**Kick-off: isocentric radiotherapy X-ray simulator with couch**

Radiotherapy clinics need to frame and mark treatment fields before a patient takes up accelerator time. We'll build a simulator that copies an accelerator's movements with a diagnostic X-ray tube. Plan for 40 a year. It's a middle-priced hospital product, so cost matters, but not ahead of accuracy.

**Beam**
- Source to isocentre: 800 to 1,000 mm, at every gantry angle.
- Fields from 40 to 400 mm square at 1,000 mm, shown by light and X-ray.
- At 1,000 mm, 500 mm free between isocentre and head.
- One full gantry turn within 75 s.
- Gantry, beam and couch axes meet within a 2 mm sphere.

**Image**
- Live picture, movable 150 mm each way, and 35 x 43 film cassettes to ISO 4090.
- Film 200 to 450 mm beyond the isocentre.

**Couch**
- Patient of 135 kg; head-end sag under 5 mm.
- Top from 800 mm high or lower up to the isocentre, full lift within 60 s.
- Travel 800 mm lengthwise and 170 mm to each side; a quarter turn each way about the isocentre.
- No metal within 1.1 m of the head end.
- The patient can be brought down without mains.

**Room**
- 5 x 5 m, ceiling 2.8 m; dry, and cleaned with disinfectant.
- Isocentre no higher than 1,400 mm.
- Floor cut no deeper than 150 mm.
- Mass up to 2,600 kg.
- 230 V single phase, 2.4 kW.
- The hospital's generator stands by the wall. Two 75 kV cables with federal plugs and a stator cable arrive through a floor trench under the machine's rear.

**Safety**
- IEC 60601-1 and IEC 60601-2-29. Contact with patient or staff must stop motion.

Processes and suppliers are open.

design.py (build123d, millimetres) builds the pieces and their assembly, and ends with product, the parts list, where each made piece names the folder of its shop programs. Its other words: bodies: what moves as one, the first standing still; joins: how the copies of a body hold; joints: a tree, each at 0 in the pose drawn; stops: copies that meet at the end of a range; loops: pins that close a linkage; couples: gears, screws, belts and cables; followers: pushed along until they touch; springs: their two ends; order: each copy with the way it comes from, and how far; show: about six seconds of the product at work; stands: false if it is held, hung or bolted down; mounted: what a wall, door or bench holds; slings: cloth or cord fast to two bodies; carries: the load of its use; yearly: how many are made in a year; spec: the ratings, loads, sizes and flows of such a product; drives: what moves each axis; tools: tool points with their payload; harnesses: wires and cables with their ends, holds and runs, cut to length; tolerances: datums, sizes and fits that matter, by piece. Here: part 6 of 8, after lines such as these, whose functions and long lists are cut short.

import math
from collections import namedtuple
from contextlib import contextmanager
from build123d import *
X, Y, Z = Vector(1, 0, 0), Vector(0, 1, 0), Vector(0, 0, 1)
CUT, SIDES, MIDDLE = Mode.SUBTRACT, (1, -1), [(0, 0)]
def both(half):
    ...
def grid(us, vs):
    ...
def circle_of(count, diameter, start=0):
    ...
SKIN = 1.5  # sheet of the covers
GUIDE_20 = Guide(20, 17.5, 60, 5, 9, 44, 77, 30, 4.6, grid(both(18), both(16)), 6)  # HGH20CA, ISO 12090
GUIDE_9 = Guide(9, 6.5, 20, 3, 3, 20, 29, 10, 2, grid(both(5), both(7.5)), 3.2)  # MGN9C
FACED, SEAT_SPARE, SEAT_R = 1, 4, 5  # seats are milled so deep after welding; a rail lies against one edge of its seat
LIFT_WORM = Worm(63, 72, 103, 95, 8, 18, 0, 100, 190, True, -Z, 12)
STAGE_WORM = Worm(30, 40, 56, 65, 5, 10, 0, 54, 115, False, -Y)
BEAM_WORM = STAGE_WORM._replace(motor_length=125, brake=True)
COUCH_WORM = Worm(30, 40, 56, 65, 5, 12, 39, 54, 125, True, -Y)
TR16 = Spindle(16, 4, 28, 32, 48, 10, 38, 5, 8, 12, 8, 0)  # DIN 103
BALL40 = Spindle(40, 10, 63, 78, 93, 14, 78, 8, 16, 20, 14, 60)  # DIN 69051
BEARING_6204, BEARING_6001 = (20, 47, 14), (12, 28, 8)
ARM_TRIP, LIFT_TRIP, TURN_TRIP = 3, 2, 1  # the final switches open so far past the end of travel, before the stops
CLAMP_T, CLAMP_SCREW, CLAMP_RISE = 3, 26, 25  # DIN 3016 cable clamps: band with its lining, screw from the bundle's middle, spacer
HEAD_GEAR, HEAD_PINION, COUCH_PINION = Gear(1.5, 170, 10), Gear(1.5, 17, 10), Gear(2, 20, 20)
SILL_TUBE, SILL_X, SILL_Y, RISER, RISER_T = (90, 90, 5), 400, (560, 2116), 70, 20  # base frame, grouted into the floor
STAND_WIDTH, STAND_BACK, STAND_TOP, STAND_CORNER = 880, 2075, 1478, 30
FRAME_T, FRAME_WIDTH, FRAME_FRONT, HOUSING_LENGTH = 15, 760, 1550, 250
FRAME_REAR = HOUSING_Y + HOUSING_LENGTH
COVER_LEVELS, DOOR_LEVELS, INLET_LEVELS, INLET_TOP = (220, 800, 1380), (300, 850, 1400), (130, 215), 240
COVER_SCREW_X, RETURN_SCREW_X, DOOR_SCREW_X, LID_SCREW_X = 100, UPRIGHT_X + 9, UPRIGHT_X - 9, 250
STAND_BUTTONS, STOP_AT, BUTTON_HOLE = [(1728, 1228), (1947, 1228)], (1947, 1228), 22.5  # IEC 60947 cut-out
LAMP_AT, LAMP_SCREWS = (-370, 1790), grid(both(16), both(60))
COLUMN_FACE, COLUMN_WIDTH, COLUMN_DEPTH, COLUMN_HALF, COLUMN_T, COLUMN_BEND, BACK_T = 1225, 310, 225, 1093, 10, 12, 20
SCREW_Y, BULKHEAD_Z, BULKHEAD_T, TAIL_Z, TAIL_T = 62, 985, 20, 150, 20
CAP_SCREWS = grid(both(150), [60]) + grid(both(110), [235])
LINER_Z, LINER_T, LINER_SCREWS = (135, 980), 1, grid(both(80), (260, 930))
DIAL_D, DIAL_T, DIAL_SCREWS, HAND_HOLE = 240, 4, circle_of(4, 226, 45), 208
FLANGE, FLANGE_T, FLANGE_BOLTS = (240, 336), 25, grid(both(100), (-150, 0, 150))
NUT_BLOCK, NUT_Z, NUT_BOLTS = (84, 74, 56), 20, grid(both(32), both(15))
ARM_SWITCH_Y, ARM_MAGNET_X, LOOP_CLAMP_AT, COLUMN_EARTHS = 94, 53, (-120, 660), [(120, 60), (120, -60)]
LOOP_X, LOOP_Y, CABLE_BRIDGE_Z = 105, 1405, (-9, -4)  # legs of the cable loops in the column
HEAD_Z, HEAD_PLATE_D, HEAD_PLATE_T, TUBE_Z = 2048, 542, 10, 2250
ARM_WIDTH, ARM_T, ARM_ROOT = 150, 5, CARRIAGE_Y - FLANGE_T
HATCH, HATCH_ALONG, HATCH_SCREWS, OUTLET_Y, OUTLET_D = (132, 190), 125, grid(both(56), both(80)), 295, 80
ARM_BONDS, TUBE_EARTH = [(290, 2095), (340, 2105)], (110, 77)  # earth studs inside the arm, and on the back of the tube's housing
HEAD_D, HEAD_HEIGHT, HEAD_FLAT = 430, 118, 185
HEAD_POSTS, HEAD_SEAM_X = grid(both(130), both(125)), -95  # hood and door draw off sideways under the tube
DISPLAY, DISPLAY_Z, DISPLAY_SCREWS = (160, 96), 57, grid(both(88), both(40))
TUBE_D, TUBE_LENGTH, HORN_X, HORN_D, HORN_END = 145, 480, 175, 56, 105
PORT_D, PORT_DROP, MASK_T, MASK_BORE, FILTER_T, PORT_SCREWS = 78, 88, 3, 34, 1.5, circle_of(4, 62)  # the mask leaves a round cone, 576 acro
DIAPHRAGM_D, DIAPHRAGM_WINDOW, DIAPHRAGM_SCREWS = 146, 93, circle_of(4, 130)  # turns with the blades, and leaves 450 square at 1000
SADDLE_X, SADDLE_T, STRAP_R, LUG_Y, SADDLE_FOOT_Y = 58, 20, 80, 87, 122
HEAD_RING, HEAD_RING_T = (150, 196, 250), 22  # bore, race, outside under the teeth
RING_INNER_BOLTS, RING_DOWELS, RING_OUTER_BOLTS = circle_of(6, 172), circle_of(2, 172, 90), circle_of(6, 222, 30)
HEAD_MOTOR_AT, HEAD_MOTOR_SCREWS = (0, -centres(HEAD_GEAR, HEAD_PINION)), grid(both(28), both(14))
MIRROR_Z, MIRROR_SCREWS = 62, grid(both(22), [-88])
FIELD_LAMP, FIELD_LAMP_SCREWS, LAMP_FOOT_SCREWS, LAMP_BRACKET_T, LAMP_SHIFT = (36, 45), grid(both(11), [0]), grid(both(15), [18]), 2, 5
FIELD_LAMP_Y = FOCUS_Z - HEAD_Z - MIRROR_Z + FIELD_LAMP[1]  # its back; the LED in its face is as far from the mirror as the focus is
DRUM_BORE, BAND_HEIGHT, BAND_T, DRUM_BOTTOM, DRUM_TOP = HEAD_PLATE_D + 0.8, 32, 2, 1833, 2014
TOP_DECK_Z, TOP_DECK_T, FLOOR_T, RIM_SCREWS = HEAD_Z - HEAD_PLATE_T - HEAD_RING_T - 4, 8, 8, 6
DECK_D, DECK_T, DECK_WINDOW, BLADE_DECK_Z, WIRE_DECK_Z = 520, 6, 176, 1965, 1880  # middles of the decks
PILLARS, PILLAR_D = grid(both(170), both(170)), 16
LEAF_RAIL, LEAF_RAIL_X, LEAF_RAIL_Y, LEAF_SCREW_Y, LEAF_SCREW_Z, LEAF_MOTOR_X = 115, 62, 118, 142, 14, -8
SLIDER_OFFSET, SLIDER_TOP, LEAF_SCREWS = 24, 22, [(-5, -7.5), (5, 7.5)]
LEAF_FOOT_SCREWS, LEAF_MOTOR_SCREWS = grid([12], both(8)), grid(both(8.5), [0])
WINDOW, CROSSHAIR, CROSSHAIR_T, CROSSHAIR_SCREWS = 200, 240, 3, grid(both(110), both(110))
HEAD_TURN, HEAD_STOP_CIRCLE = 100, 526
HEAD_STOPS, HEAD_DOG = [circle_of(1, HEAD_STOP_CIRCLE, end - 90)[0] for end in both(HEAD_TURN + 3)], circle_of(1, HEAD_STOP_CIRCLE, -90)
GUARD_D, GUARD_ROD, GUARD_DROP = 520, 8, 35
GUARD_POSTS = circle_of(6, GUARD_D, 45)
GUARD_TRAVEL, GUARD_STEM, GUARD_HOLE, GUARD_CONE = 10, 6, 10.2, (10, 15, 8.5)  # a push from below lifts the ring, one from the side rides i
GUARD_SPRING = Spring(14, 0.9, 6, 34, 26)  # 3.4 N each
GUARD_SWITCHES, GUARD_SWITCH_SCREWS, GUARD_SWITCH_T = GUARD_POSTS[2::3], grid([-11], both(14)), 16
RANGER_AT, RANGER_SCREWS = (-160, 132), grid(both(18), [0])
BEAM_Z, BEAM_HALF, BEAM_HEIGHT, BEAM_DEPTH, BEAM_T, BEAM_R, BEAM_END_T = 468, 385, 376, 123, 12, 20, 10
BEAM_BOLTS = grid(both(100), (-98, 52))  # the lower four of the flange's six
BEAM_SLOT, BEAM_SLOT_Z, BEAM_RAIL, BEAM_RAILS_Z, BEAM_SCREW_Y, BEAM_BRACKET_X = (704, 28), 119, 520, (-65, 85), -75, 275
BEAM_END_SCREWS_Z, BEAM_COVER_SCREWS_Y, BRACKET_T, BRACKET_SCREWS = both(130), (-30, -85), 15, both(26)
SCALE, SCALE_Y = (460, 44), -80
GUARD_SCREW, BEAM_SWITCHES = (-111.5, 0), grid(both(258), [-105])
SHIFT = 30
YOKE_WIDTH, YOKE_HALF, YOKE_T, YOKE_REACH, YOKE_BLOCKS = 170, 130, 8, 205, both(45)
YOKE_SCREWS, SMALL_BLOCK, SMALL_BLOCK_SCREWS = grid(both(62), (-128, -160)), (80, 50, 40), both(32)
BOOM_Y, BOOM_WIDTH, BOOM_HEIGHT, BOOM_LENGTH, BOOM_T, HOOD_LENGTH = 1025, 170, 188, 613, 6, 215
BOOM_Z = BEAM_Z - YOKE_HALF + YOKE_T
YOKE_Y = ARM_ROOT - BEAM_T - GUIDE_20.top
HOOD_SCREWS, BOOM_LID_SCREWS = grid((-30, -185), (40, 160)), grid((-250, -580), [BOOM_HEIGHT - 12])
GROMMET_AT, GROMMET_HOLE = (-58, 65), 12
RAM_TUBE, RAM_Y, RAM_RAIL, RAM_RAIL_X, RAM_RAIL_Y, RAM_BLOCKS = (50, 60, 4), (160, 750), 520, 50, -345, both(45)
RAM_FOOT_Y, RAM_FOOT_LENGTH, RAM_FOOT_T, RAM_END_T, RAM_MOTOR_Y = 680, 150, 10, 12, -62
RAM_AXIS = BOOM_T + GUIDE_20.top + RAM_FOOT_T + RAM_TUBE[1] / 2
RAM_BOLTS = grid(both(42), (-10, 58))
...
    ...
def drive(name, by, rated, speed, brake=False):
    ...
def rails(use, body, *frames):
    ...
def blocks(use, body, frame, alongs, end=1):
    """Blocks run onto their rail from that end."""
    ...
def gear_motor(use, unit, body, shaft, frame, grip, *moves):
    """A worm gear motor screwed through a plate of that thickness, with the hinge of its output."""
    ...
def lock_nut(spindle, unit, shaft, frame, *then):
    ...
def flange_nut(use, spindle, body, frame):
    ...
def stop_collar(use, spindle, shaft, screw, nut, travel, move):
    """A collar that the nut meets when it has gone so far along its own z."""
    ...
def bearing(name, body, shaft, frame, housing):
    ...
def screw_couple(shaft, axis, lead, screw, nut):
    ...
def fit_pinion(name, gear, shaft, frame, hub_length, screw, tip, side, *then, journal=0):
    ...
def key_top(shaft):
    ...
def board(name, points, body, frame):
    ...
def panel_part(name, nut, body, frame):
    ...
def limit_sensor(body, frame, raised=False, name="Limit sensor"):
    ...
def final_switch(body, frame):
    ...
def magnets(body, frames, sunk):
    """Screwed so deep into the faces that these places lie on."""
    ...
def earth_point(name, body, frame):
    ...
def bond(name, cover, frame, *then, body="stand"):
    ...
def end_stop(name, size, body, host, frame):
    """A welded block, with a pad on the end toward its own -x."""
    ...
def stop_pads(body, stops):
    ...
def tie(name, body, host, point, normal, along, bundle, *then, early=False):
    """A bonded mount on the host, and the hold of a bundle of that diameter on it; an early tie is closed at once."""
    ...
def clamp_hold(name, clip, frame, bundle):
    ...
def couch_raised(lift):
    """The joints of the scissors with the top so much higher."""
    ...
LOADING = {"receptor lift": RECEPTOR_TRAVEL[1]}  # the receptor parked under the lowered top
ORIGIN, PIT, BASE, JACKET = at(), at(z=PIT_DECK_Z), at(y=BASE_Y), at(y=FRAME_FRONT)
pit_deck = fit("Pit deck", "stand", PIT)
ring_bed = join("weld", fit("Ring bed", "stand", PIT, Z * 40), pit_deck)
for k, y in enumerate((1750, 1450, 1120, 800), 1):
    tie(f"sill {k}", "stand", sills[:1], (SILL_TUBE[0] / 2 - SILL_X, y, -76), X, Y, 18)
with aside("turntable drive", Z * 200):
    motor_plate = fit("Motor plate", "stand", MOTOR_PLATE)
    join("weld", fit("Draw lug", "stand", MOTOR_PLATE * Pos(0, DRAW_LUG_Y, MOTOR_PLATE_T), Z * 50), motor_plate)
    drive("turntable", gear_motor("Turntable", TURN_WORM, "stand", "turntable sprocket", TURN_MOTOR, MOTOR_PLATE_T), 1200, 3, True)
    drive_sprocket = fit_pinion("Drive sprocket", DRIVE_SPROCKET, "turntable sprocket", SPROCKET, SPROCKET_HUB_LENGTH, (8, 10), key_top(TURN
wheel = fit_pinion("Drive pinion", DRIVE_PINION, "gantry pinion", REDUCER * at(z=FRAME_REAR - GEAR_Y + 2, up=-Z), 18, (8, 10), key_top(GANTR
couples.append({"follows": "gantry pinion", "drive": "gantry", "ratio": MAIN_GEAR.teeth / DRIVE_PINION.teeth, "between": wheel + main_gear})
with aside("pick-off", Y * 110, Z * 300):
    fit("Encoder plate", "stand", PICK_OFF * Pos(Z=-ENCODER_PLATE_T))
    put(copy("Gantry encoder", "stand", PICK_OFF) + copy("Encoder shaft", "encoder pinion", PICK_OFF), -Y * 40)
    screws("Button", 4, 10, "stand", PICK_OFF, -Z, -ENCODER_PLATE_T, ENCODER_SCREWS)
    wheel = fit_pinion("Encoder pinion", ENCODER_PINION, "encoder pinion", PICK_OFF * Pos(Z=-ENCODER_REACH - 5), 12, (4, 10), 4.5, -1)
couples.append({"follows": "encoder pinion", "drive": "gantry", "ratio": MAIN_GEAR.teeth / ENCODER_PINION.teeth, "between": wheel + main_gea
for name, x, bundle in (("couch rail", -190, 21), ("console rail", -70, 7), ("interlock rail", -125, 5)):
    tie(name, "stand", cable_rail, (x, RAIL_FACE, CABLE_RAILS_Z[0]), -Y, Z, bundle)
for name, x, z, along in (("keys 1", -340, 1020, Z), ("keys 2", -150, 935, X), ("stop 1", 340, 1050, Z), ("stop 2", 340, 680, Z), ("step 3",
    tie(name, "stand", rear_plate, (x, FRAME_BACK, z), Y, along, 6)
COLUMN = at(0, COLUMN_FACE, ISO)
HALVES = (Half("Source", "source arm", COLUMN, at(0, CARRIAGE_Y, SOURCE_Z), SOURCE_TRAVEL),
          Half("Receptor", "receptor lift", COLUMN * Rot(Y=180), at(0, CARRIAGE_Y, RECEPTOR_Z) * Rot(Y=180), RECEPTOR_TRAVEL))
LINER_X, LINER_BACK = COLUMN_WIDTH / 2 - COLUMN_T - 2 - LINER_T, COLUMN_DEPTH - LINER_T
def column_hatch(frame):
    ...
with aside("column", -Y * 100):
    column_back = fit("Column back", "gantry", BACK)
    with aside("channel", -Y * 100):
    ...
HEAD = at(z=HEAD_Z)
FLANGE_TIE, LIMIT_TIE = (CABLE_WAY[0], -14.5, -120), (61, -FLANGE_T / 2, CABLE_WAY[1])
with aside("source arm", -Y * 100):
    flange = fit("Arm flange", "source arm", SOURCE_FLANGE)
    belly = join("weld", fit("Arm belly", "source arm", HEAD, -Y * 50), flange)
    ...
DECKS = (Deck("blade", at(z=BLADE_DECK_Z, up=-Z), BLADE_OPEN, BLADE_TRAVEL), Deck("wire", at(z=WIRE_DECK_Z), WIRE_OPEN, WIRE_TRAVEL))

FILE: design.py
LEAVES = {"x1": at(z=DECK_T / 2), "x2": at(z=DECK_T / 2, along=-X), "y1": at(z=-DECK_T / 2, up=-Z, along=Y), "y2": at(z=-DECK_T / 2, up=-Z, along=-Y)}
LEAF_MOTOR = at(LEAF_MOTOR_X, LEAF_SCREW_Y, LEAF_SCREW_Z, -X)
leaf_boards, leaf_decks, leaf_motors = [], [], {}


def leaf_deck(deck):
    leaf_decks.extend(fit("Leaf deck", "collimator", deck.frame))
    for side, place in LEAVES.items():
        body, frame = f"{deck.use} {side}", deck.frame * place
        up, along, shaft = way(frame, Z), way(frame, X), f"{body} screw"
        RAIL, SLIDER, MOTOR = frame * Pos(LEAF_RAIL_X, LEAF_RAIL_Y), frame * Pos(deck.opening + SLIDER_OFFSET, LEAF_RAIL_Y), frame * LEAF_MOTOR
        LEAF, FOOT = frame * Pos(deck.opening, 0, SLIDER_TOP), frame * Pos(LEAF_MOTOR_X, LEAF_SCREW_Y)
        rails("Leaf", "collimator", RAIL)
        blocks("Leaf", body, RAIL, [deck.opening + SLIDER_OFFSET - LEAF_RAIL_X])
        fit("Leaf bracket", "collimator", FOOT, up * 30)
        screws("Button", 3, 6, "collimator", FOOT, Z, SKIN, LEAF_FOOT_SCREWS)
        motor = put(copy("Leaf motor", "collimator", MOTOR) + copy("Leaf spindle", shaft, MOTOR), -along * (LEAF_SPINDLE + 5))
        screws("Button", 3, 6, "collimator", MOTOR, -Z, -SKIN, LEAF_MOTOR_SCREWS)
        fit("Leaf slider", body, SLIDER, along * 80)
        screw_couple(shaft, body, -2, motor[1:], fit("Leaf nut", body, SLIDER * at(9, LEAF_SCREW_Y - LEAF_RAIL_Y, LEAF_SCREW_Z, X), along * 70))
        carrier = fit("Blade carrier" if deck.use == "blade" else "Wire fork", body, LEAF, up * 20)
        screws("Cap", 3, 16, body, SLIDER, Z, SLIDER_TOP + SKIN, LEAF_SCREWS)
        join("glue", fit("Lead blade", body, LEAF * Pos(Z=SKIN), up * 20) if deck.use == "blade" else fit("Field wire", body, LEAF, up * 20), carrier)
        joint(body, "slide", "collimator", body, spot(SLIDER, 0, 0, GUIDE_9.height), along, [end - deck.opening for end in deck.travel])
        joint(shaft, "hinge", "collimator", shaft, MOTOR.position, way(MOTOR, Z))
        drive(body, motor, 150, 3.3)
        leaf_motors[body] = (motor[0], MOTOR)
    leaf_boards.append(board("Leaf board", LEAF_BOARD_HOLES, "collimator", deck.frame * Pos(*LEAF_BOARD_AT, DECK_T / 2)))
    for side, name in zip(SIDES, ("over", "under")):
        tie(f"{deck.use} {name}", "collimator", leaf_decks[-1:], spot(deck.frame, -200, 0, side * DECK_T / 2), way(deck.frame, Z) * side, Y, 5)


TOP_DECK, DRUM_FLOOR = at(z=TOP_DECK_Z), at(z=DRUM_BOTTOM)
with aside("collimator", -Z * 240):
    with aside("blade deck"):
        leaf_deck(DECKS[0])
    fit("Long pillar", "collimator", pattern(ORIGIN, Z, PILLAR_SPANS[1][0], PILLARS), -Z * 40)
    fit("Short pillar", "collimator", pattern(ORIGIN, Z, PILLAR_SPANS[2][0], PILLARS), Z * 40)
    with aside("top deck", Z * 40):
        top_deck = fit("Top deck", "collimator", TOP_DECK)
        head_ring = put(copy("Head ring gear", "collimator", TOP_DECK) + copy("Head ring inner", "source arm", HEAD * Pos(Z=FACED - HEAD_PLATE_T)), Z * 30)
        screws("Cap", 5, 16, "collimator", TOP_DECK, -Z, -TOP_DECK_T, RING_OUTER_BOLTS)
        fit("Lead diaphragm", "collimator", TOP_DECK, Z * 40)
        screws("Button", 4, 10, "collimator", TOP_DECK, Z, MASK_T, DIAPHRAGM_SCREWS)
        dowels(6, 24, "collimator", TOP_DECK, Z, -TOP_DECK_T, HEAD_DOG, top_deck)
        tie("ring moving", "collimator", top_deck, (-64, 238, TOP_DECK_Z), Z, Vector(238, 64).normalized(), 6, early=True)
    screws("Sunk", 6, 60, "collimator", TOP_DECK, Z, 0, PILLARS)
    with aside("wire deck", -Z * 60):
        leaf_deck(DECKS[1])
        tie("link", "collimator", leaf_decks[1:], (215, 0, WIRE_DECK_Z + DECK_T / 2), Z, Y, 5)
        tie("ranger", "collimator", leaf_decks[1:], (-232, 0, WIRE_DECK_Z - DECK_T / 2), -Z, Y, 6)
        for k, (x, y) in enumerate(circle_of(12, 490, -90)[:3], 1):
            tie(f"guard {k}", "collimator", leaf_decks[1:], (x, y, WIRE_DECK_Z - DECK_T / 2), -Z, Vector(-y, x).normalized(), 3)
        guard_switches = []
        for k, post in enumerate(GUARD_SWITCHES, 1):
            frame = DECKS[1].frame * guard_switch_seat(post).location
            guard_switches.append((*put(copy("Guard switch", "collimator", frame) + copy("Guard plunger", f"guard plunger {k}", frame), -Z * 30), frame))
            screws("Cap", 3, 8, "collimator", frame, Z, 3, GUARD_SWITCH_SCREWS)
            joint(f"guard plunger {k}", "slide", "collimator", f"guard plunger {k}", spot(frame, 0, 0, GUARD_SWITCH_T), Z, (0, GUARD_TRAVEL + 0.5))
    fit("Short pillar", "collimator", pattern(ORIGIN, Z, PILLAR_SPANS[0][0], PILLARS), -Z * 40)
    with aside("drum floor", -Z * 40):
        guard = fit("Guard ring", "guard", DRUM_FLOOR * Pos(Z=-GUARD_DROP))
        join("weld", fit("Guard foot", "guard", pattern(DRUM_FLOOR, Z, 0, GUARD_POSTS), Z * 20), guard)  # TIG
        fit("Guard buffer", "guard", pattern(DRUM_FLOOR, Z, BUFFER_Z, GUARD_POSTS), Z * 20)
        guard_posts = fit("Guard post", "guard", pattern(DRUM_FLOOR, Z, 0, GUARD_POSTS), Z * 20)
        guard_springs = fit("Guard spring", "guard", pattern(DRUM_FLOOR, Z, -GUARD_SPRING.fitted, GUARD_POSTS), Z * 50)
        drum_floor = fit("Drum floor", "collimator", DRUM_FLOOR, Z * 20)
        guard_cones = fit("Guard cone", "guard", pattern(DRUM_FLOOR, Z, CONE_Z, GUARD_POSTS), Z * 20)
        GRATICULE = DRUM_FLOOR * at(up=-Z)
        with aside("graticule", -Z * 50):
            graticule = fit("Crosshair plate", "collimator", GRATICULE)
            for name, wires in (("Cross wire", CROSS_WIRES), ("Scale wire", SCALE_WIRES)):
                join("glue", fit(name, "collimator", [GRATICULE * Pos(Z=CROSSHAIR_T) * place for place in wires], -Z * 10), graticule)
        screws("Button", 4, 10, "collimator", GRATICULE, Z, CROSSHAIR_T, CROSSHAIR_SCREWS)
        fit("Range finder", "collimator", DRUM_FLOOR * Pos(*RANGER_AT), -Z * 50)
        screws("Cap", 4, 16, "collimator", DRUM_FLOOR * Pos(*RANGER_AT), Z, FLOOR_T, RANGER_SCREWS)
    screws("Sunk", 6, 60, "collimator", DRUM_FLOOR, -Z, 0, PILLARS)
screws("Cap", 5, 20, "source arm", HEAD, Z, 0, RING_INNER_BOLTS)
joint("guard", "slide", "collimator", "guard", (0, 0, DRUM_BOTTOM), Z, (0, GUARD_TRAVEL))  # it can also tilt and shift in its seats
stops = [{"joint": "guard", "at": end, "between": piece[:1] + drum_floor} for end, piece in ((0, guard_cones), (GUARD_TRAVEL, guard_posts))]
springs = [{"copy": spring, "from": ["guard", point_of((*post, DRUM_BOTTOM - GUARD_SPRING.fitted))], "to": ["collimator", point_of((*post, DRUM_BOTTOM))]} for spring, post in zip(guard_springs, GUARD_POSTS)]
followers = [{"joint": f"guard plunger {k}", "between": [switch[1], cone], "toward": -1} for k, (switch, cone) in enumerate(zip(guard_switches, guard_cones[2::3]), 1)]
HEAD_MOTOR = HEAD * Pos(*HEAD_MOTOR_AT)
with aside("head drive", Z * 140):
    motor = put(copy("Head motor", "source arm", HEAD_MOTOR) + copy("Head motor shaft", "head pinion", HEAD_MOTOR * at(along=Y)))
    wheel = fit_pinion("Head pinion", HEAD_PINION, "head pinion", HEAD_MOTOR * at(z=-HEAD_MOTOR_REACH, along=Y), 9, (4, 6), 3.5, -1)
screws("Button", 4, 12, "source arm", HEAD_MOTOR, Z, 5, HEAD_MOTOR_SCREWS)
joint("collimator", "hinge", "source arm", "collimator", (0, 0, TOP_DECK_Z + HEAD_RING_T / 2), Z, both(HEAD_TURN))
joint("head pinion", "hinge", "source arm", "head pinion", HEAD_MOTOR.position, Z)
couples.append({"follows": "head pinion", "drive": "collimator", "ratio": -HEAD_GEAR.teeth / HEAD_PINION.teeth, "between": wheel + head_ring[:1]})
drive("collimator", motor, 40, 6, True)

# ---------------------------------------------------------------- Head: light field, board and saddles
with aside("mirror", Z * 140):
    bracket = fit("Mirror bracket", "source arm", HEAD)
    join("glue", fit("Mirror", "source arm", HEAD * MIRROR_PLANE.location, Y * 100), bracket)
screws("Button", 4, 10, "source arm", HEAD, Z, SKIN, MIRROR_SCREWS)
LAMP_FOOT = HEAD * Pos(Y=FIELD_LAMP_Y)
LAMP = LAMP_FOOT * at(z=MIRROR_Z, up=-Y)
with aside("field lamp", Z * 140):
    fit("Lamp bracket", "source arm", LAMP_FOOT)
    fit("Field lamp", "source arm", LAMP, -Y * 20)
    screws("Washer", 4, 10, "source arm", LAMP, -Z, -LAMP_BRACKET_T, FIELD_LAMP_SCREWS)
screws("Washer", 4, 10, "source arm", LAMP_FOOT, Z, LAMP_BRACKET_T, LAMP_FOOT_SCREWS)
tie("source limit 6", "source arm", arm_sides[1:], (-ARM_WIDTH / 2, 50, HEAD_Z + 32), -X, Y, 4)
head_board = board("Stage board", STAGE_BOARD_HOLES, "source arm", HEAD * at(*HEAD_BOARD_AT, along=-Y))
fit("Head post", "source arm", pattern(HEAD, Z, 0, HEAD_POSTS), Z * 20)
CLAMPS = [at(x, 0, TUBE_Z, X) for x in both(SADDLE_X)]
SADDLE_SCREWS = grid(both(SADDLE_X), both(SADDLE_FOOT_Y))
for saddle, frame in zip(fit("Tube saddle", "source arm", CLAMPS, Z * 140), CLAMPS):
    dowels(6, 16, "source arm", frame, Y, -12 - TUBE_D / 2, MIDDLE, [saddle])
screws("Cap", 8, 25, "source arm", HEAD, Z, washers(8, "source arm", HEAD, Z, 12, SADDLE_SCREWS), SADDLE_SCREWS)

# ---------------------------------------------------------------- A7: cross beam
BEAM, YOKE = at(0, ARM_ROOT, BEAM_Z), at(SHIFT, YOKE_Y, BEAM_Z)
BEAM_MOTOR = BEAM * at(BEAM_BRACKET_X + BRACKET_T, BEAM_SCREW_Y, 0, X, -Z)
BEAM_TAIL = BEAM * at(-BEAM_BRACKET_X - BRACKET_T, BEAM_SCREW_Y, 0, X, Z)
BEAM_RAILS = [BEAM * at(0, -BEAM_T, z, -Y) for z in BEAM_RAILS_Z]
SMALL_NUT = BEAM * at(SHIFT, BEAM_SCREW_Y, 0, X, Z)
RECEPTOR_FLANGE = HALVES[1].carriage * at(up=-Y)
receptor_flange = fit("Arm flange", "receptor lift", RECEPTOR_FLANGE, -Y * 60)
screws("Cap", 12, 45, "receptor lift", RECEPTOR_FLANGE, Z, FLANGE_T, FLANGE_BOLTS[::3])
tie("receptor flange", "receptor lift", receptor_flange, spot(HALVES[1].carriage, *FLANGE_TIE), -Z, Y, 9, early=True)
tie("receptor limit 2", "receptor lift", receptor_flange, spot(HALVES[1].carriage, *LIMIT_TIE), X, Y, 4, early=True)
with aside("cross beam", -Y * 60):
    beam_plate = fit("Beam plate", "receptor lift", BEAM)
    rails("Beam", "receptor lift", *BEAM_RAILS)
    for frame in BEAM_RAILS:
        blocks("Beam", "receptor across", frame, [SHIFT + u for u in YOKE_BLOCKS])
    beam_sensors = [limit_sensor("receptor lift", frame, True) for frame in pattern(BEAM, -Y, -BEAM_T, BEAM_SWITCHES)]
    beam_board = board("Stage board", STAGE_BOARD_HOLES, "receptor lift", BEAM * at(BEAM_BOARD_AT[0], -BEAM_T, BEAM_BOARD_AT[1], -Y, -Z))
screws("Cap", 12, 60, "receptor lift", BEAM, -Y, -BEAM_T, BEAM_BOLTS)
yoke = fit("Yoke", "receptor across", YOKE, -Y * 60)
screws("Washer", 5, 14, "receptor across", YOKE, -Y, -YOKE_T, block_holes(GUIDE_20, YOKE_BLOCKS, BEAM_RAILS_Z))
with aside("beam drive", -Y * 260):
    fit("Beam motor bracket", "receptor lift", BEAM_MOTOR * at(z=-BRACKET_T, along=-X))
    drive("receptor across", gear_motor("Beam", BEAM_WORM, "receptor lift", "beam screw", BEAM_MOTOR, BRACKET_T), 1100, 20, True)
    screw = fit("Beam screw", "beam screw", BEAM_MOTOR, -X * 90)
    lock_nut(TR16, BEAM_WORM, "beam screw", BEAM_MOTOR)
    with aside("beam nut", -X * 380):
        fit("Yoke nut block", "receptor across", SMALL_NUT)
        screw_couple("beam screw", "receptor across", TR16.lead, screw, flange_nut("Beam", TR16, "receptor across", SMALL_NUT * Pos(Z=SMALL_BLOCK[2] / 2)))
    with aside("beam tail", -X * 30):
        beam_tail = fit("Beam tail bracket", "receptor lift", BEAM_TAIL)
        join("press", bearing("Small bearing", "receptor lift", "beam screw", BEAM_TAIL * Pos(Z=BRACKET_T - BEARING_6001[2]), beam_tail), screw)
screws("Cap", 6, 25, "receptor lift", BEAM, Y, 0, grid(both(BEAM_BRACKET_X + BRACKET_T / 2), BRACKET_SCREWS))
screws("Cap", 6, 50, "receptor across", SMALL_NUT, Y, SMALL_BLOCK[1] / 2 - 7.5, grid(SMALL_BLOCK_SCREWS, [0]))
fit("Screw guard", "receptor lift", BEAM, -Y * 260)
for side in SIDES:
    screws("Button", 3, 8, "receptor lift", BEAM, X * side, side * (1 - BEAM_BRACKET_X), [GUARD_SCREW], -Y * 260)
for k, x in enumerate((200, 60, -80, -220), 1):
    tie(f"beam {k}", "receptor lift", beam_plate, (x, ARM_ROOT - BEAM_T, 305), -Y, X, 7)
    tie(f"limit {k}", "receptor lift", beam_plate, (x, ARM_ROOT - BEAM_T, 324), -Y, X, 4)
for k, x in enumerate((-130, -230), 3):
    tie(f"receptor limit {k}", "receptor lift", beam_plate, (x, ARM_ROOT - BEAM_T, 612), -Y, X, 4)
tie("yoke fixed", "receptor lift", beam_tail, (-BEAM_BRACKET_X - BRACKET_T / 2, 1044, BEAM_Z + 38), Z, X, 11)
tie("yoke moving", "receptor across", yoke, (SHIFT, 1044, BOOM_Z), Z, X, 11)

# The gantry's harness is laid here; the two clamps of its source loop are then closed round it through the hand hole.
fit("Clamp spacer", "gantry", pattern(COLUMN, -Y, LINER_BACK, LOOP_CLAMP_SCREW), X * 120, Y * 100)
for name, body, x, y, grip, length in (("source fixed", "gantry", LOOP_CLAMP_AT[0], LINER_BACK - CLAMP_RISE, CLAMP_RISE + LINER_T + BACK_T, 55),
                                       ("source moving", "source arm", LOOP_X, SCREW_Y + NUT_BLOCK[1] / 2 + CABLE_ARM_REACH, CABLE_ARM_T, 12)):
    frame = COLUMN * at(x, y, LOOP_CLAMP_AT[1], -Y, -Z)
    clamp_hold(name, fit(f"Cable clamp {SOURCE_BUNDLE}", body, frame, -Z * 60, X * (20 - x), Y * 150), frame, SOURCE_BUNDLE)
    screws("Cap", 6, length, body, frame, -Z, -grip, [(0, CLAMP_SCREW)], Y * 60)

for side in SIDES:
    fit("Beam end", "receptor lift", BEAM * Pos(side * (BEAM_HALF - BEAM_END_T / 2)), X * side * 30)
    screws("Button", 5, 20, "receptor lift", BEAM, X * side, side * BEAM_HALF, grid([-BEAM_T / 2], BEAM_END_SCREWS_Z))
joint("receptor across", "slide", "receptor lift", "receptor across", YOKE.position, X, (-170 - SHIFT, 170 - SHIFT))
beam_cover = fit("Beam cover", "receptor lift", BEAM, -Y * 280)
for side in SIDES:
    screws("Button", 4, 8, "receptor lift", BEAM, Z * side, side * BEAM_HEIGHT / 2, BEAM_COVER_SCREWS)
join("glue", fit("Scale strip", "receptor lift", BEAM * Pos(0, SCALE_Y, BEAM_HEIGHT / 2), Z * 20), beam_cover)

# ---------------------------------------------------------------- A8: boom, ram and intensifier
BOOM, RAM_FOOT = at(SHIFT, BOOM_Y, BOOM_Z), at(SHIFT, RAM_FOOT_Y, BOOM_Z + BOOM_T + GUIDE_20.top)
RAM_MOTOR, RAM_FLANGE, INTENSIFIER = BOOM * at(0, RAM_MOTOR_Y, RAM_AXIS, Y, Z), at(SHIFT, RAM_Y[0], II_AXIS, -Y), at(SHIFT, 0, II_AXIS)
RAM_RAILS = [BOOM * at(x, RAM_RAIL_Y, BOOM_T, along=Y) for x in both(RAM_RAIL_X)]
with aside("boom", -Y * 150):
    boom_floor = fit("Boom floor", "receptor across", BOOM)
    boom_sides = join("weld", fit("Boom side", "receptor across", [BOOM * Pos(x) for x in both((BOOM_WIDTH - BOOM_T) / 2)], Z * 20), boom_floor)
    join("weld", fit("Ram stop", "receptor across", at(SHIFT, RAM_FOOT_Y - (RAM_FOOT_LENGTH + RAM_STOP[1]) / 2 - RAM_TRAVEL - OVERRUN, BOOM_Z + BOOM_T), Z * 200), boom_floor)
    rails("Ram", "receptor across", *RAM_RAILS)
    for frame in RAM_RAILS:
        blocks("Ram", "receptor along", frame, [RAM_FOOT_Y - frame.position.Y + u for u in RAM_BLOCKS], -1)
    with aside("ram", Z * 200):
        ram = fit("Ram", "receptor along", at(SHIFT, RAM_Y[0], II_AXIS))
        join("weld", fit("Ram foot", "receptor along", RAM_FOOT, -Z * 20) + fit("Ram flange", "receptor along", RAM_FLANGE, -Y * 20)
             + fit("Ram nut plate", "receptor along", at(SHIFT, RAM_Y[1], II_AXIS, Y), Y * 20), ram)
        nut = flange_nut("Ram", TR16, "receptor along", at(SHIFT, RAM_Y[1] + RAM_END_T, II_AXIS, Y))
    screws("Washer", 5, 16, "receptor along", RAM_FOOT, Z, RAM_FOOT_T, RAM_BLOCK_SCREWS)
    with aside("ram drive", Y * 500):
        fit("Ram motor bracket", "receptor across", BOOM * at(0, RAM_MOTOR_Y, RAM_AXIS, -Y))
        drive("receptor along", gear_motor("Stage", STAGE_WORM, "receptor across", "ram screw", RAM_MOTOR, BRACKET_T - 6), 1100, 20)  # level at every gantry angle
        screw_couple("ram screw", "receptor along", TR16.lead, fit("Ram screw", "ram screw", RAM_MOTOR, -Y * 90), nut)
        lock_nut(TR16, STAGE_WORM, "ram screw", RAM_MOTOR)
    screws("Button", 6, 16, "receptor across", BOOM, -Z, 0, grid(BRACKET_SCREWS, [RAM_MOTOR_Y - BRACKET_T / 2]))
    for k, y in enumerate((850, 680, 500), 1):
        tie(f"boom {k}", "receptor across", boom_sides[:1], (SHIFT - BOOM_WIDTH / 2 + BOOM_T, y, BOOM_Z + 75), X, Y, 6)
    tie("ram tie", "receptor across", boom_sides[:1], (SHIFT - BOOM_WIDTH / 2 + BOOM_T, 995, BOOM_Z + 110), X, Z, 6)
    with aside("hood", Z * 260):
        hood = fit("Boom hood", "receptor across", BOOM)
        join("weld", fit("Hood side", "receptor across", [BOOM * Pos(x) for x in both((BOOM_WIDTH + BOOM_T) / 2)], -Z * 80), hood)
    for side in SIDES:
        screws("Button", 6, 12, "receptor across", BOOM, X * side, side * (BOOM_WIDTH / 2 + BOOM_T), HOOD_SCREWS)
for side in SIDES:
    screws("Sunk", 6, 14, "receptor across", YOKE, Z * side, side * YOKE_HALF, YOKE_SCREWS)
joint("receptor along", "slide", "receptor across", "receptor along", RAM_FOOT.position, Y, both(RAM_TRAVEL))
TRAY, GRID = at(SHIFT, 0, CASSETTE_Z), at(SHIFT, 0, CASSETTE_Z + TRAY_T + TRAY_BAR)
with aside("intensifier", -Y * 60):
    fit("Intensifier", "receptor along", INTENSIFIER)
    fit("Cassette post", "receptor along", pattern(at(SHIFT), Z, II_Z[1], CASSETTE_POSTS), Z * 20)
    with aside("cassette tray", Z * 20):
        fit("Cassette tray", "receptor along", TRAY)
        fit("Tray side", "receptor along", [TRAY * at(x, y, TRAY_T, along=-X * y) for x, y in SIDE_BARS], Z * 20)
        fit("Tray end", "receptor along", TRAY * at(*END_BAR, TRAY_T, along=Y), Z * 20)
        screws("Button", 4, 10, "receptor along", TRAY, -Z, 0, HOLDER_SCREWS)
        fit("Cassette catch", "receptor along", TRAY * Pos(Y=CATCH_Y), -Z * 20)
        screws("Washer", 4, 5, "receptor along", TRAY * Pos(Y=CATCH_Y), -Z, -CATCH_T, CATCH_SCREWS)
    screws("Sunk", 5, 16, "receptor along", TRAY, Z, TRAY_T, CASSETTE_POSTS)
    grid_frame = fit("Grid frame", "receptor along", GRID, Z * 20)
    screws("Sunk", 4, 10, "receptor along", GRID, Z, GRID_T, HOLDER_SCREWS)
    touch_edge = join("glue", fit("Touch edge", "receptor along", GRID * Pos(Z=GRID_T), Z * 20), grid_frame)
    fit("Scatter grid", "receptor along", GRID * Pos(Z=-GRID_SLOT[1]), -X * 420)
    fit("Thumb screw", "receptor along", pattern(TRAY, -X, HOLDER[0][0], [(y, TRAY_T + THUMB_Z) for _, y in SIDE_BARS]), -X * 15)
screws("Cap", 8, 25, "receptor along", RAM_FLANGE, -Z, 0, RAM_BOLTS, -Z * 150, X * 500)

# ---------------------------------------------------------------- B1: pit and turntable
CABLE_SLOT = PIT * Rot(Z=PIT_SLOT_ANGLE) * Pos(Z=-PIT_DECK_T / 2)
for name, host, radius in (("pit edge", pit_deck, 610), ("pit", ring_bed, (PIT_BORE + TURN_RING[0]) / 4)):
    tie(name, "stand", host, spot(CABLE_SLOT, radius, PIT_SLOT / 2, 0), way(CABLE_SLOT, -Y), way(CABLE_SLOT, X), 16, Z * 120)
PICK_UP = PIT * Rot(Z=PICK_UP_ANGLE)
READER, SWITCH_FOOT = PICK_UP * Pos(READER_R), PICK_UP * Pos(SWITCH_R)
fit("Tape reader", "stand", READER, Z * 40)
screws("Button", 4, 12, "stand", READER, Z, 4, READER_SCREWS)
turn_ring = put(copy("Turn ring outer", "turntable", PIT) + copy("Turn ring inner", "stand", PIT), Z * 120)
screws("Cap", 12, 45, "stand", PIT, Z, TURN_RING_T - 20, TURN_INNER_BOLTS, Z * 100)
order.append({"put": join("glue", copy("Angle tape", "turntable", PICK_UP * at(z=TAPE_Z, along=Y)), turn_ring[:1]), "in_place": "wound"})
with aside("turntable limit", way(SWITCH_FOOT, X) * 30, Z * 100):
    fit("Switch bracket", "stand", SWITCH_FOOT)
    turn_switch = final_switch("stand", SWITCH_FOOT * at(z=SWITCH_Z - PIT_DECK_Z, up=-X, along=-Y))
screws("Button", 4, 10, "stand", SWITCH_FOOT, Z, 2, SWITCH_FOOT_SCREWS)
tie("pick-up", "stand", pit_deck, spot(PICK_UP, 560, -40), Z, way(PICK_UP, X), 8)
chain = copy("Chain", "stand", at(z=CHAIN_Z))
order.append({"put": chain, "in_place": "threaded"})
fit("Duct lid", "stand", at(z=-RISER_T), Z * 5, X * 900)
screws("Sunk", 5, 16, "stand", ORIGIN, Z, DUCT_T - RISER_T, DUCT_SCREWS)
with aside("hub", Z * 100):
    hub = fit("Turntable hub", "turntable", ORIGIN)
    join("weld", fit("Turn stop", "turntable", at(0, -TURN_STOP_R, -SPIDER_T, -Z), -Z * 50), hub)
    hub_bridge = join("weld", fit("Hub bridge", "turntable", ORIGIN, Z * 20), hub)
    magnets("turntable", TURN_MAGNETS, 8)
    for k, y in enumerate(HUB_TIES_Y, 1):
        tie(f"disc {k}", "turntable", hub_bridge, (0, y, -HUB_BRIDGE[1]), -Z, Y, 16)
screws("Sunk", 12, 65, "turntable", ORIGIN, Z, 0, TURN_OUTER_BOLTS)
joint("turntable", "hinge", "stand", "turntable", (0, 0, PIT_DECK_Z + TURN_RING_T / 2), Z, TURN_TRAVEL)
couples.append({"follows": "turntable sprocket", "drive": "turntable", "between": drive_sprocket + turn_ring[:1], "belt": chain[0]})
fit("Pit cover", "stand", at(z=PIT_COVER_Z[0]), Z * 40, -Y * 1500)
floor_rim = fit("Floor rim", "stand", at(z=PIT_COVER_Z[1]), Z * 40, -Y * 1500)
screws("Sunk", 6, 20, "stand", ORIGIN, Z, PIT_COVER_Z[1] + RIM_T, RIM_POSTS)
order.append({"put": join("glue", copy("Disc seal", "stand", ORIGIN), floor_rim), "in_place": "wound"})
fit("Disc insert", "turntable", ORIGIN, Z * 20)

# ---------------------------------------------------------------- B2: couch base, scissors and lift frame
LIFT_MOTOR, STEADY, NUT_BAR = (at(0, y, PIVOT_Z[0], -Y) for y in (WALL_Y, STEADY_Y + TAIL_T, SLIDER_Y))
CROSSING = ((PIVOT_Y + SLIDER_Y) / 2, sum(PIVOT_Z) / 2)
with aside("couch base", Z * 100):
    outrigger = fit("Outrigger pad", "turntable", at(0, PAD_Y, DISC_T))
    girders = join("weld", fit("Girder", "turntable", [at(x, COUCH_Y, GIRDER_TOP - GIRDER_TUBE[1] / 2) for x in both(GIRDER_X)], Z * 30), outrigger)
    for side, girder in zip(SIDES[::-1], girders):
        join("weld", fit("Base lug", "turntable", at(side * (INNER_FACE - LUG_T / 2), PIVOT_Y, PIVOT_Z[0]), X * side * 60), [girder])
    wall = join("weld", fit("Thrust wall", "turntable", LIFT_MOTOR * Pos(Z=-WALL_T), Z * 150), girders)
    for x, girder in zip(both(GUSSET_X), girders):
        join("weld", fit("Wall gusset", "turntable", at(x, WALL_Y, GIRDER_TOP), Z * 100), [*wall, girder])
    plinth = join("weld", fit("Plinth", "turntable", at(0, COUCH_Y, PLINTH_Z[0]), -Z * 200), girders)
    lift_switches = [final_switch("turntable", at(GIRDER_X - GIRDER_TUBE[0] / 2, y, LIFT_SWITCH_Z, -X, -Y)) for y in LIFT_SWITCHES_Y]
    for k, (x, y) in enumerate(((30, -915), (25, -1150), (25, -1390)), 1):
        tie(f"lift limit {k}", "turntable", plinth, (x, y, PLINTH_Z[0] + PLINTH_T), Z, Y, 8)
    for name, x in zip(("girder out", "girder in"), both(GIRDER_X)):
        earth_point(name, "turntable", at(x, GIRDER_EARTH_Y, GIRDER_TOP))
    crank_clip = join("glue", fit("Crank clip", "turntable", at(CRANK_AT[0], CRANK_AT[1] + 100, PLINTH_Z[0] + PLINTH_T), Z * 20), plinth)
    join("snap", fit("Hand crank", "turntable", at(*CRANK_AT, PLINTH_Z[0] + PLINTH_T + CRANK_Z), Z * 20), crank_clip)  # lowers the couch without power, through the opened bellows
screws("Cap", 16, 65, "turntable", at(y=PAD_Y), Z, DISC_T + PAD_T, PAD_BOLTS)
dowels(12, 60, "turntable", at(y=PAD_Y), Z, DISC_T + PAD_T - 60, PAD_DOWELS, outrigger + hub)
drive("couch lift", gear_motor("Lift", LIFT_WORM, "turntable", "lift screw", LIFT_MOTOR, WALL_T, Z * 200), 30000, 10, True)
THRUST_SEAT = LIFT_MOTOR * at(z=FACED - WALL_T, up=-Z)
screws("Cap", 12, 16, "turntable", LIFT_MOTOR, -Z, -WALL_T, REST_SCREWS)


def lift_track(body, slider, level, up):
    """Two rails with their four blocks; gives the place of the shoe on them."""
    for x in both(GIRDER_X):
        frame = at(x, LIFT_RAIL_Y, level, up, Y)
        rails("Lift", body, frame)
        blocks("Lift", slider, frame, [SLIDER_Y - LIFT_RAIL_Y + u for u in LIFT_BLOCKS])
    return at(0, SLIDER_Y, level + up.Z * GUIDE_20.top, up)


SHOE = lift_track("turntable", "lift slider", GIRDER_TOP - FACED, Z)
with aside("lift slider", Y * 170, Z * 200):
    fit("Lift shoe", "lift slider", SHOE)
    fit("Nut bar", "lift slider", NUT_BAR, Z * 20)
    screws("Cap", 10, 30, "lift slider", SHOE, -Z, 0, SHOE_BOLTS)
    nut = flange_nut("Lift", BALL40, "lift slider", NUT_BAR * Pos(Z=BAR_T / 2))
    screw = fit("Lift screw", "lift screw", LIFT_MOTOR, -Y * 620)
    stop_collar("Lift", BALL40, "lift screw", screw, NUT_BAR * Pos(Z=BAR_T / 2), -STROKE[1] - 2 * LIFT_TRIP, Y * 220)
    join("press", put(copy("Thrust bearing outer", "turntable", THRUST_SEAT) + copy("Thrust bearing inner", "lift screw", THRUST_SEAT), -Y * 150)[1:], screw)
    fit("Thrust nut", "lift screw", THRUST_SEAT * at(up=-Z), -Y * 130)
    magnets("lift slider", pattern(SHOE, -Z, 0, [LIFT_MAGNET]), 7)
screws("Washer", 5, 18, "lift slider", SHOE, Z, SHOE_T, SHOE_BLOCK_SCREWS)
for place in THRUST_SCREWS:
    screws("Cap", 6, 40, "turntable", THRUST_SEAT, Z, THRUST[2], [place], X * (math.copysign(42, place[0]) - place[0]), Z * 200)
screw_couple("lift screw", "couch lift", -BALL40.lead, screw, nut)
with aside("screw steady", Y * 30, Z * 150):
    bracket = fit("Screw steady", "turntable", STEADY)
    join("press", bearing("Tail bearing", "turntable", "lift screw", STEADY * Pos(Z=TAIL_T - BEARING_6204[2]), bracket), screw)
screws("Cap", 8, 25, "turntable", ORIGIN, Z, GIRDER_TOP + 16, grid(both(GIRDER_X), [STEADY_Y + TAIL_T / 2]))


def leg_frame(which, face, fixed, sliding, bushed):
    """Two legs, their tie and their bushes; fixed and sliding are the (y, z) of their ends."""
    body, toward = f"{which.lower()} legs", Vector(0, fixed[0] - CROSSING[0], fixed[1] - CROSSING[1]).normalized()
    with aside(body, Z * 400):
        tube = fit(f"{which} tie", body, at(*(Vector(0, *CROSSING) + toward * LEG_TIE_AT), up=X))
        legs = [join("weld", fit(f"{which} leg", body, at(side * (face + LEG_GAP + LEG_T / 2), *CROSSING, X, toward), X * side * 20), tube) for side in SIDES]
        for side, leg in zip(SIDES, legs):
            join("press", fit("Pivot bush", body, pattern(ORIGIN, X * side, side * (face + PIVOT_SHIM), [fixed, sliding, *bushed]), -X * side * 30), leg)


def pins(body, face, place, *then, nuts=False):
    """Greased pins; they screw into a bar, or pass a lug and take a nut."""
    for side in SIDES:
        frame, under = pattern(ORIGIN, X * side, side * face, [place])[0], [-Z * 80, X * side * 260] * len(then)
        fit("Shim ring", body, frame, *(under or [Z * 60]))
        fit("Pivot pin", body, frame, X * side * 80, *then, *[X * side * 160] * len(then))
        fit("Grease nipple", body, frame * Pos(Z=PIN_HEAD + PIN_HEAD_T), X * side * 10)
        if nuts:
            fit(nyloc(PIN_THREAD), body, pattern(frame, -Z, washers(PIN_THREAD, body, frame, -Z, -LUG_T, MIDDLE, -X * side * 35, *under), MIDDLE), -X * side * 35, *under)


for name, x, y, bundle in (("plinth", 0, -640, 16), ("lift 1", 244, -1050, 9), ("lift 2", 244, -1260, 9), ("lift fixed", -245, -1020, 12)):
    tie(name, "turntable", plinth, (x, y, PLINTH_Z[0] + PLINTH_T), Z, Y, bundle)
LOWER_FIXED, UPPER_FIXED, LOWER_SLIDING, UPPER_SLIDING = grid((PIVOT_Y, SLIDER_Y), PIVOT_Z)
leg_frame("Inner", INNER_FACE, LOWER_FIXED, UPPER_SLIDING, [])
pins("turntable", INNER_FACE, LOWER_FIXED, nuts=True)
leg_frame("Outer", OUTER_FACE, UPPER_FIXED, LOWER_SLIDING, [CROSSING])
pins("lift slider", OUTER_FACE, LOWER_SLIDING)
pins("inner legs", OUTER_FACE, CROSSING, nuts=True)
with aside("lift frame", Z * 150):
    lift_frame = fit("Lift frame", "lift frame", at(0, COUCH_Y, BAND_Z[1], -Z, -X))
    for name, side in (("Right runner", 1), ("Left runner", -1)):
        bar = join("weld", fit(name, "lift frame", at(side * RUNNER_X, COUCH_Y, RUNNER_Z), -Z * 80), lift_frame)
        join("weld", fit("Frame lug", "lift frame", at(side * (OUTER_FACE - LUG_T / 2), *UPPER_FIXED, -Z), -Z * 80), bar)
    for name, rows in (("Rail bar", CROSS_BARS_Y), ("Rack bar", [CROSS_RACK_Y])):
        join("weld", fit(name, "lift frame", [at(0, y, BAND_Z[1] + CROSS_BAR[1] / 2) for y in rows], Z * 50), lift_frame)
    cross_stops = [end_stop("Cross stop", CROSS_STOP, "lift frame", lift_frame, at(x, CROSS_STOP_Y, BAND_Z[1], along=X * x)) for x in CROSS_STOPS]
    join("weld", fit("Cross stop", "lift frame", [at(x, CROSS_SWITCH_Y, BAND_Z[1]) for x in CROSS_TARGETS], Z * 50), lift_frame)
    SHOE = lift_track("lift frame", "upper slider", RUNNER_Z + FACED, -Z)
    with aside("upper slider", -Z * 100):
        fit("Lift shoe", "upper slider", SHOE)
        fit("Upper bar", "upper slider", at(0, *UPPER_SLIDING, Y), -Z * 20)
        screws("Cap", 10, 30, "upper slider", SHOE, -Z, 0, SHOE_BOLTS)
    screws("Washer", 5, 18, "upper slider", SHOE, Z, SHOE_T, SHOE_BLOCK_SCREWS)
pins("lift frame", OUTER_FACE, UPPER_FIXED, -Z * 30, nuts=True)
pins("upper slider", INNER_FACE, UPPER_SLIDING, -Z * 30)
tie("lift moving", "lift frame", lift_frame, (-245, -1020, BAND_Z[1] - LIFT_T), -Z, Y, 12)
tie("cross fixed", "lift frame", lift_frame, (-20, -850, BAND_Z[1]), Z, X, 12)
earth_point("frame in", "lift frame", at(*FRAME_EARTHS[0], BAND_Z[1] - LIFT_T, -Z))
earth_point("frame out", "lift frame", at(*FRAME_EARTHS[1], BAND_Z[1]))
SWING = [couch_raised(lift)["inner legs"] for lift in LIFT_TRAVEL]
joint("couch lift", "slide", "turntable", "lift slider", (0, SLIDER_Y, GIRDER_TOP), Y, STROKE, after=LOADING)
joint("inner legs", "hinge", "turntable", "inner legs", (0, *LOWER_FIXED), -X, SWING)
joint("outer legs", "hinge", "lift slider", "outer legs", (0, *LOWER_SLIDING), X, SWING)
joint("lift frame", "hinge", "outer legs", "lift frame", (0, *UPPER_FIXED), -X, SWING)
joint("upper slider", "slide", "lift frame", "upper slider", (0, SLIDER_Y, RUNNER_Z), Y, STROKE)
loops = [{"between": ["inner legs", "outer legs"], "at": point_of((0, *CROSSING)), "axis": [1, 0, 0]},
         {"between": ["inner legs", "upper slider"], "at": point_of((0, *UPPER_SLIDING)), "axis": [1, 0, 0]}]

# ---------------------------------------------------------------- B3, B4: carriage and top
TABLE, BRIDGE = at(0, COUCH_Y, TABLE_Z), at(0, LONG_DRIVE_Y, TABLE_FLOOR)
CROSS_MOTOR, LONG_MOTOR = TABLE * at(*CROSS_DRIVE_AT, TABLE_T, along=-Y), BRIDGE * at(z=BRIDGE_HEIGHT, up=-Z, along=Y)
RACK_RATIO = 360 / (math.pi * COUCH_PINION.module * COUCH_PINION.teeth)
for y in CROSS_BARS_Y:
    rails("Cross", "lift frame", at(0, y, CROSS_LEVEL))
    blocks("Cross", "couch across", at(0, y, CROSS_LEVEL), CROSS_BLOCKS)
cross_rack = fit("Cross rack", "lift frame", at(0, CROSS_RACK_Y, CROSS_LEVEL), Z * 40)
screws("Button", 5, 30, "lift frame", at(0, CROSS_RACK_Y, CROSS_LEVEL), Z, RACK, CROSS_RACK_SCREWS)
for side in SIDES:
    frame = at(side * (CROSS_BAR[2] / 2 + 1), COUCH_Y, BAND_Z[1])
    strip = fit("Stage side", "lift frame", frame, X * side * 20)
    screws("Button", 4, 8, "lift frame", frame, X * side, side, STAGE_SIDE_SCREWS)
    screws("Button", 6, 12, "lift frame", ORIGIN, X * side, side * COUCH_WIDTH / 2, [(COUCH_Y, BAND_Z[1] - BAND_SCREW)])  # closes the thread for an accessory holder
    lip = join("glue", fit("Stage lip", "lift frame", frame * Pos(side * (1 + LIP_T / 2)), X * side * 20), strip)
    join("glue", fit("Centre index", "lift frame", frame * at(side * (1 + LIP_T), INDEX_Y - COUCH_Y, STAGE_SIDE_Z[0] + INDEX[1] / 2, X * side), X * side * 20), lip)
stop_pads("lift frame", cross_stops)


def couch_drive(axis, frame, grip, speed):
    drive(axis, gear_motor("Couch", COUCH_WORM, "couch across", f"{axis} pinion", frame, grip), 380, speed, True)  # without current the clutch is shut and the worm holds; only the held release key floats the top
    return fit_pinion("Couch pinion", COUCH_PINION, f"{axis} pinion", frame * Pos(Z=2 - COUCH_WORM.reach), 10, (4, 6), key_top(COUCH_WORM.shaft), -1, way(frame, X) * 20, way(frame, -Z) * 60)


with aside("carriage", Z * 60):
    table_deck = fit("Table deck", "couch across", TABLE)
    bearers, long_stops = [], []
    for name, side in (("Right bearer", 1), ("Left bearer", -1)):
        bearers += join("weld", fit(name, "couch across", at(side * BEARER_X, COUCH_Y, BEARER_TOP - BEARER_TUBE[1] / 2), Z * 100), table_deck)
        join("weld", fit("Table rib", "couch across", [at(side * LEDGE_X, y, TABLE_FLOOR, along=X * side) for y in RIBS_Y], Z * 100), table_deck)
        long_stops += [end_stop("Long stop", LONG_STOP, "couch across", bearers[-1:], at(side * WELL_SCREW_X, SLIDE_Y + y, BEARER_TOP, along=Y * y)) for y in LONG_STOPS]
    join("weld", fit("Cross stop", "couch across", at(0, CROSS_STOP_Y, TABLE_Z, -Z), -Z * 50), table_deck)
    join("weld", fit("Table nose", "couch across", at(0, TABLE_NOSE, TABLE_Z), Y * 20), bearers)
    wheel = couch_drive("couch across", CROSS_MOTOR, TABLE_T, 25)
    couples.append({"follows": "couch across pinion", "drive": "couch across", "ratio": -RACK_RATIO, "between": wheel + cross_rack})
    with aside("long drive", Z * 120):
        fit("Drive bridge", "couch across", BRIDGE)
        long_wheel = couch_drive("couch along", LONG_MOTOR, BRIDGE_T, 40)
        long_sensor = limit_sensor("couch across", BRIDGE * at(LONG_SWITCH_X, 0, BRIDGE_HEIGHT + BRIDGE_T, along=-Y))
    cross_sensor = limit_sensor("couch across", at(0, CROSS_SWITCH_Y, TABLE_Z, -Z))
    screws("Cap", 6, 12, "couch across", BRIDGE, Z, BRIDGE_T, BRIDGE_SCREWS)
    table_board = board("Stage board", STAGE_BOARD_HOLES, "couch across", TABLE * Pos(*TABLE_BOARD_AT, TABLE_T))
    tie("cross moving", "couch across", table_deck, (-20, -1000, TABLE_Z), -Z, X, 12)
    earth_point("on carriage", "couch across", at(*TABLE_EARTH, TABLE_Z, -Z))
    for name, x, y in (("table 1", -60, -1300), ("table 2", -60, -1070), ("release 1", 105, -1550), ("release 2", 105, -1250), ("release 3", 105, -1060)):
        tie(name, "couch across", table_deck, (x, y, TABLE_FLOOR), Z, Y, 6)
screws("Washer", 5, 14, "couch across", TABLE, Z, TABLE_T, TABLE_BLOCK_SCREWS)
for x in both(LONG_RAIL_X):
    rails("Long", "couch across", at(x, LONG_RAIL_Y, BEARER_TOP - FACED, along=Y))
    blocks("Long", "couch along", at(x, LONG_RAIL_Y, BEARER_TOP - FACED, along=Y), [SLIDE_Y - LONG_RAIL_Y + u for u in SLIDE_BLOCKS], -1)
joint("couch across", "slide", "lift frame", "couch across", (0, COUCH_Y, TABLE_Z), X, CROSS_TRAVEL)
for side in SIDES:
    wall_x = BEARER_X + side * (BEARER_TUBE[0] - BEARER_TUBE[2]) / 2
    fit("Bearer grommet", "couch across", pattern(at(0, COUCH_Y, BEARER_TOP - BEARER_TUBE[1] / 2), X, wall_x, BEARER_WAYS), X * side * 20, Z * 150)
joint("couch along", "slide", "couch across", "couch along", (0, SLIDE_Y, BEARER_TOP), Y, LONG_TRAVEL)


# ---------------------------------------------------------------- Covers, tube and top, once the cables are laid
LID = JACKET * Pos(Z=STAND_TOP)
buttons = []

for name, side, kind, seats in (("Stand left cover", -1, "Push button", STAND_BUTTONS), ("Stand right cover", 1, "Stop button", [STOP_AT])):
    with aside(name.lower(), Z * 4, X * side * 460):
        cover = fit(name, "stand", JACKET)
        bond(name.replace("Stand", "on"), cover, at(side * (STAND_WIDTH / 2 - SKIN), *COVER_BOND_AT, -X * side))
        buttons += [panel_part(kind, "Button nut", "stand", frame) for frame in pattern(ORIGIN, X * side, side * STAND_WIDTH / 2, seats)]
    screws("Button", 5, 10, "stand", ORIGIN, X * side, side * STAND_WIDTH / 2, grid([FRAME_REAR + FRAME_T / 2], COVER_LEVELS[::2]))
    screws("Button", 5, 10, "stand", JACKET, -Y, -SKIN, grid([side * COVER_SCREW_X], COVER_LEVELS[:2]))
    screws("Button", 4, 8, "stand", ORIGIN, Y, STAND_BACK + SKIN, grid([side * RETURN_SCREW_X], DOOR_LEVELS))
with aside("stand lid", Z * 60):
    fit("Stand lid", "stand", LID)
    fit("Warning lamp", "stand", at(*LAMP_AT, STAND_TOP + 2), Z * 20)
    screws("Button", 4, 10, "stand", at(*LAMP_AT, STAND_TOP), -Z, 0, LAMP_SCREWS)
screws("Button", 5, 10, "stand", LID, Z, 2, STAND_LID_SCREWS)
with aside("door", Y * 60):
    door = fit("Stand door", "stand", at(0, STAND_BACK + SKIN, INLET_TOP, -Y))
    bond("on door", door, *pattern(ORIGIN, -Y, STAND_BACK, [DOOR_BOND_AT]))
screws("Button", 4, 8, "stand", ORIGIN, Y, STAND_BACK + SKIN, grid(both(DOOR_SCREW_X), DOOR_LEVELS))

for half in HALVES:
    fit("Column cap", "gantry", half.frame * Pos(Z=COLUMN_HALF), -Y * 500)
    screws("Button", 4, 8, "gantry", half.frame, Z, COLUMN_HALF + 2, CAP_SCREWS)
column_hatch(COLUMN)
DIAL = COLUMN * at(up=-Y)
with aside("dial", -Y * 100):
    fit("Dial", "gantry", DIAL)
    fit("Plumb pointer", "pointer", DIAL * Pos(Z=DIAL_T + 0.25), -Y * 20)
    fit("Dial boss", "gantry", DIAL * Pos(Z=DIAL_T), -Y * 20)
    screws("Button", 4, 10, "gantry", DIAL, -Z, 0, MIDDLE)
screws("Button", 4, 12, "gantry", DIAL, Z, DIAL_T, DIAL_SCREWS)
joint("pointer", "hinge", "gantry", "pointer", spot(DIAL, 0, 0, DIAL_T + 1), Y, holds_by="load")

for frame in (HEAD * plane.location for plane in (HATCH_PLANE, TOP_HATCH_PLANE)):
    fit("Arm hatch", "source arm", frame, way(frame, Z) * 40)
    screws("Button", 4, 6, "source arm", frame, Z, SKIN, HATCH_SCREWS)
for name, body, bottom, wall, levels in (("Scale band", "source arm", HEAD_Z - BAND_HEIGHT, BAND_T, [BAND_HEIGHT - HEAD_PLATE_T / 2]), ("Drum", "collimator", DRUM_BOTTOM - 2, SKIN, DRUM_SCREWS_Z)):
    fit(name, body, at(z=bottom), -Z * 280)
    for frame in (place for level in levels for place in rim_places(DRUM_BORE + 2 * wall, bottom + level)):
        screws("Button", 4, 8, body, frame, Z, 0, MIDDLE)
TUBE_SEAT, PORT = at(0, 0, TUBE_Z, X), at(z=TUBE_Z - PORT_DROP, up=-Z)
with aside("tube", Z * 120):
    tube = put([copy(name, "anode" if name == "Anode" else "source arm", TUBE_SEAT)[0] for name in ("Tube housing", "Anode stator", "Tube envelope", "Cathode", "Anode")])
    fit("Lead mask", "source arm", PORT, -Z * 20)
    fit("Beam filter", "source arm", PORT * Pos(Z=MASK_T), -Z * 20)
    screws("Button", 4, 12, "source arm", PORT, Z, MASK_T + FILTER_T, PORT_SCREWS)
join("press", tube[1:2] + tube[3:4], tube[:1])  # the tube's maker screws stator and cathode to their insulators
joint("anode", "hinge", "source arm", "anode", spot(TUBE_SEAT, 0, 0, -110), X)
drive("anode", [tube[1], tube[4]], 0.1, 17000)
fit("Tube strap", "source arm", CLAMPS, Z * 100)
screws("Cap", 6, 20, "source arm", ORIGIN, Z, TUBE_Z + 10, grid(both(SADDLE_X), both(LUG_Y)))
join("clamp", ["Tube strap-1", "Tube strap-2"], tube[:1])
earth_point("on tube", "source arm", at(*TUBE_EARTH, TUBE_Z, Y))
hv_plugs = fit("HV plug", "source arm", [at(x, HORN_END, TUBE_Z, Y) for x in both(HORN_X)], Y * 70)
SCREEN = HEAD * at(0, SKIN - HEAD_FLAT, DISPLAY_Z, -Y)
for name, side in (("Head cover", 1), ("Head door", -1)):
    with aside(name.lower(), X * side * 400):
        shell = fit(name, "source arm", HEAD)
        join("weld", fit("Head lid", "source arm", HEAD * at(z=HEAD_HEIGHT + SKIN * (side < 0), up=Z * side, along=X * side), Z * 20), shell)  # TIG, ground flush
        if side > 0:
            fit("Display", "source arm", SCREEN, Y * 20, -Z * 130)
            screws("Button", 3, 8, "source arm", SCREEN, Z, SKIN, DISPLAY_SCREWS)
screws("Button", 4, 10, "source arm", HEAD, Z, HEAD_HEIGHT + SKIN, HEAD_POSTS)

GROMMET = BOOM * at(GROMMET_AT[0], SKIN / 2 - BOOM_LENGTH - 2, GROMMET_AT[1], Y)
fit("Boom lid", "receptor across", BOOM, Z * 220)
grommet = fit("Grommet", "receptor across", GROMMET, -Y * 20)
for side in SIDES:
    screws("Button", 4, 6, "receptor across", BOOM, X * side, side * (BOOM_WIDTH / 2 + SKIN), BOOM_LID_SCREWS)
fit("Outrigger cover", "turntable", at(0, PAD_Y, GIRDER_TOP), Z * 100)
screws("Button", 4, 8, "turntable", ORIGIN, Z, GIRDER_TOP + SKIN, TONGUE_SCREWS)
fit("Floor disc", "turntable", ORIGIN, Z * 10, Y * 240, X * 1500)
screws("Sunk", 6, 20, "turntable", ORIGIN, Z, DISC_T, DISC_SCREWS)
bellows = [fit("Bellows half", "turntable", at(0, COUCH_Y, PLINTH_Z[1], along=X * side), X * side * 340)[0] for side in SIDES]
join("glue", bellows, plinth + lift_frame)  # glued hook-and-loop tape, which opens for service
join("sew", bellows[:1], bellows[1:])  # two zips

fit("Well cover", "couch across", at(0, COUCH_Y, BEARER_TOP), Z * 50)
screws("Button", 4, 6, "couch across", ORIGIN, Z, BEARER_TOP + SKIN, WELL_SCREWS)
stop_pads("couch across", long_stops)
fit("Table left cover", "couch across", TABLE, Z * 200)
with aside("table right cover", Z * 200):
    fit("Table right cover", "couch across", TABLE)
    couch_stop = panel_part("Stop button", "Button nut", "couch across", at(COUCH_WIDTH / 2, *COUCH_STOP_AT, X))
    KEYS = at(COUCH_WIDTH / 2, *KEYPAD_AT, X)
    keypad = fit("Keypad", "couch across", KEYS, X * 30)
    screws("Button", 4, 8, "couch across", KEYS, -Z, -SKIN, KEYPAD_SCREWS)
for side in SIDES:
    screws("Button", 4, 8, "couch across", ORIGIN, X * side, side * COUCH_WIDTH / 2, grid(SIDE_SCREWS_Y, [TABLE_Z + TABLE_T / 2]))
screws("Button", 4, 8, "couch across", ORIGIN, Z, TABLE_TOP, grid(both(LEDGE_SCREW_X), RIBS_Y))
with aside("table end cover", -Y * 60):
    fit("Table end cover", "couch across", at(0, COUCH_BACK, TABLE_Z))
    release = panel_part("Push button", "Button nut", "couch across", at(RELEASE_AT[0], COUCH_BACK, RELEASE_AT[1], -Y))
screws("Button", 4, 8, "couch across", ORIGIN, -Y, COUCH_BACK, grid(END_SCREWS_X, [TABLE_Z + TABLE_T / 2]))

SLIDE, LONG_RACK_SEAT = at(0, SLIDE_Y, TOP_Z - SLIDE_T), at(LONG_RACK_X, SLIDE_Y, TOP_Z - SLIDE_T - RACK, along=Y)
with aside("top slide", Z * 50):
    fit("Top slide", "couch along", SLIDE)
    long_rack = fit("Long rack", "couch along", LONG_RACK_SEAT, -Z * 20)
    screws("Button", 5, 35, "couch along", LONG_RACK_SEAT, -Z, 0, LONG_RACK_SCREWS)
    fit("Slide dog", "couch along", [SLIDE * at(x, up=-Z, along=Y) for x in both(WELL_SCREW_X)], -Z * 20)
    screws("Sunk", 8, 35, "couch along", SLIDE, Z, SLIDE_T, grid(both(WELL_SCREW_X), DOG_SCREWS))
    screws("Cap", 10, 16, "couch along", SLIDE, -Z, 0, SLIDE_TARGETS)
screws("Cap", 5, 16, "couch along", SLIDE, Z, SLIDE_T - SLIDE_SINK, SLIDE_BLOCK_SCREWS)
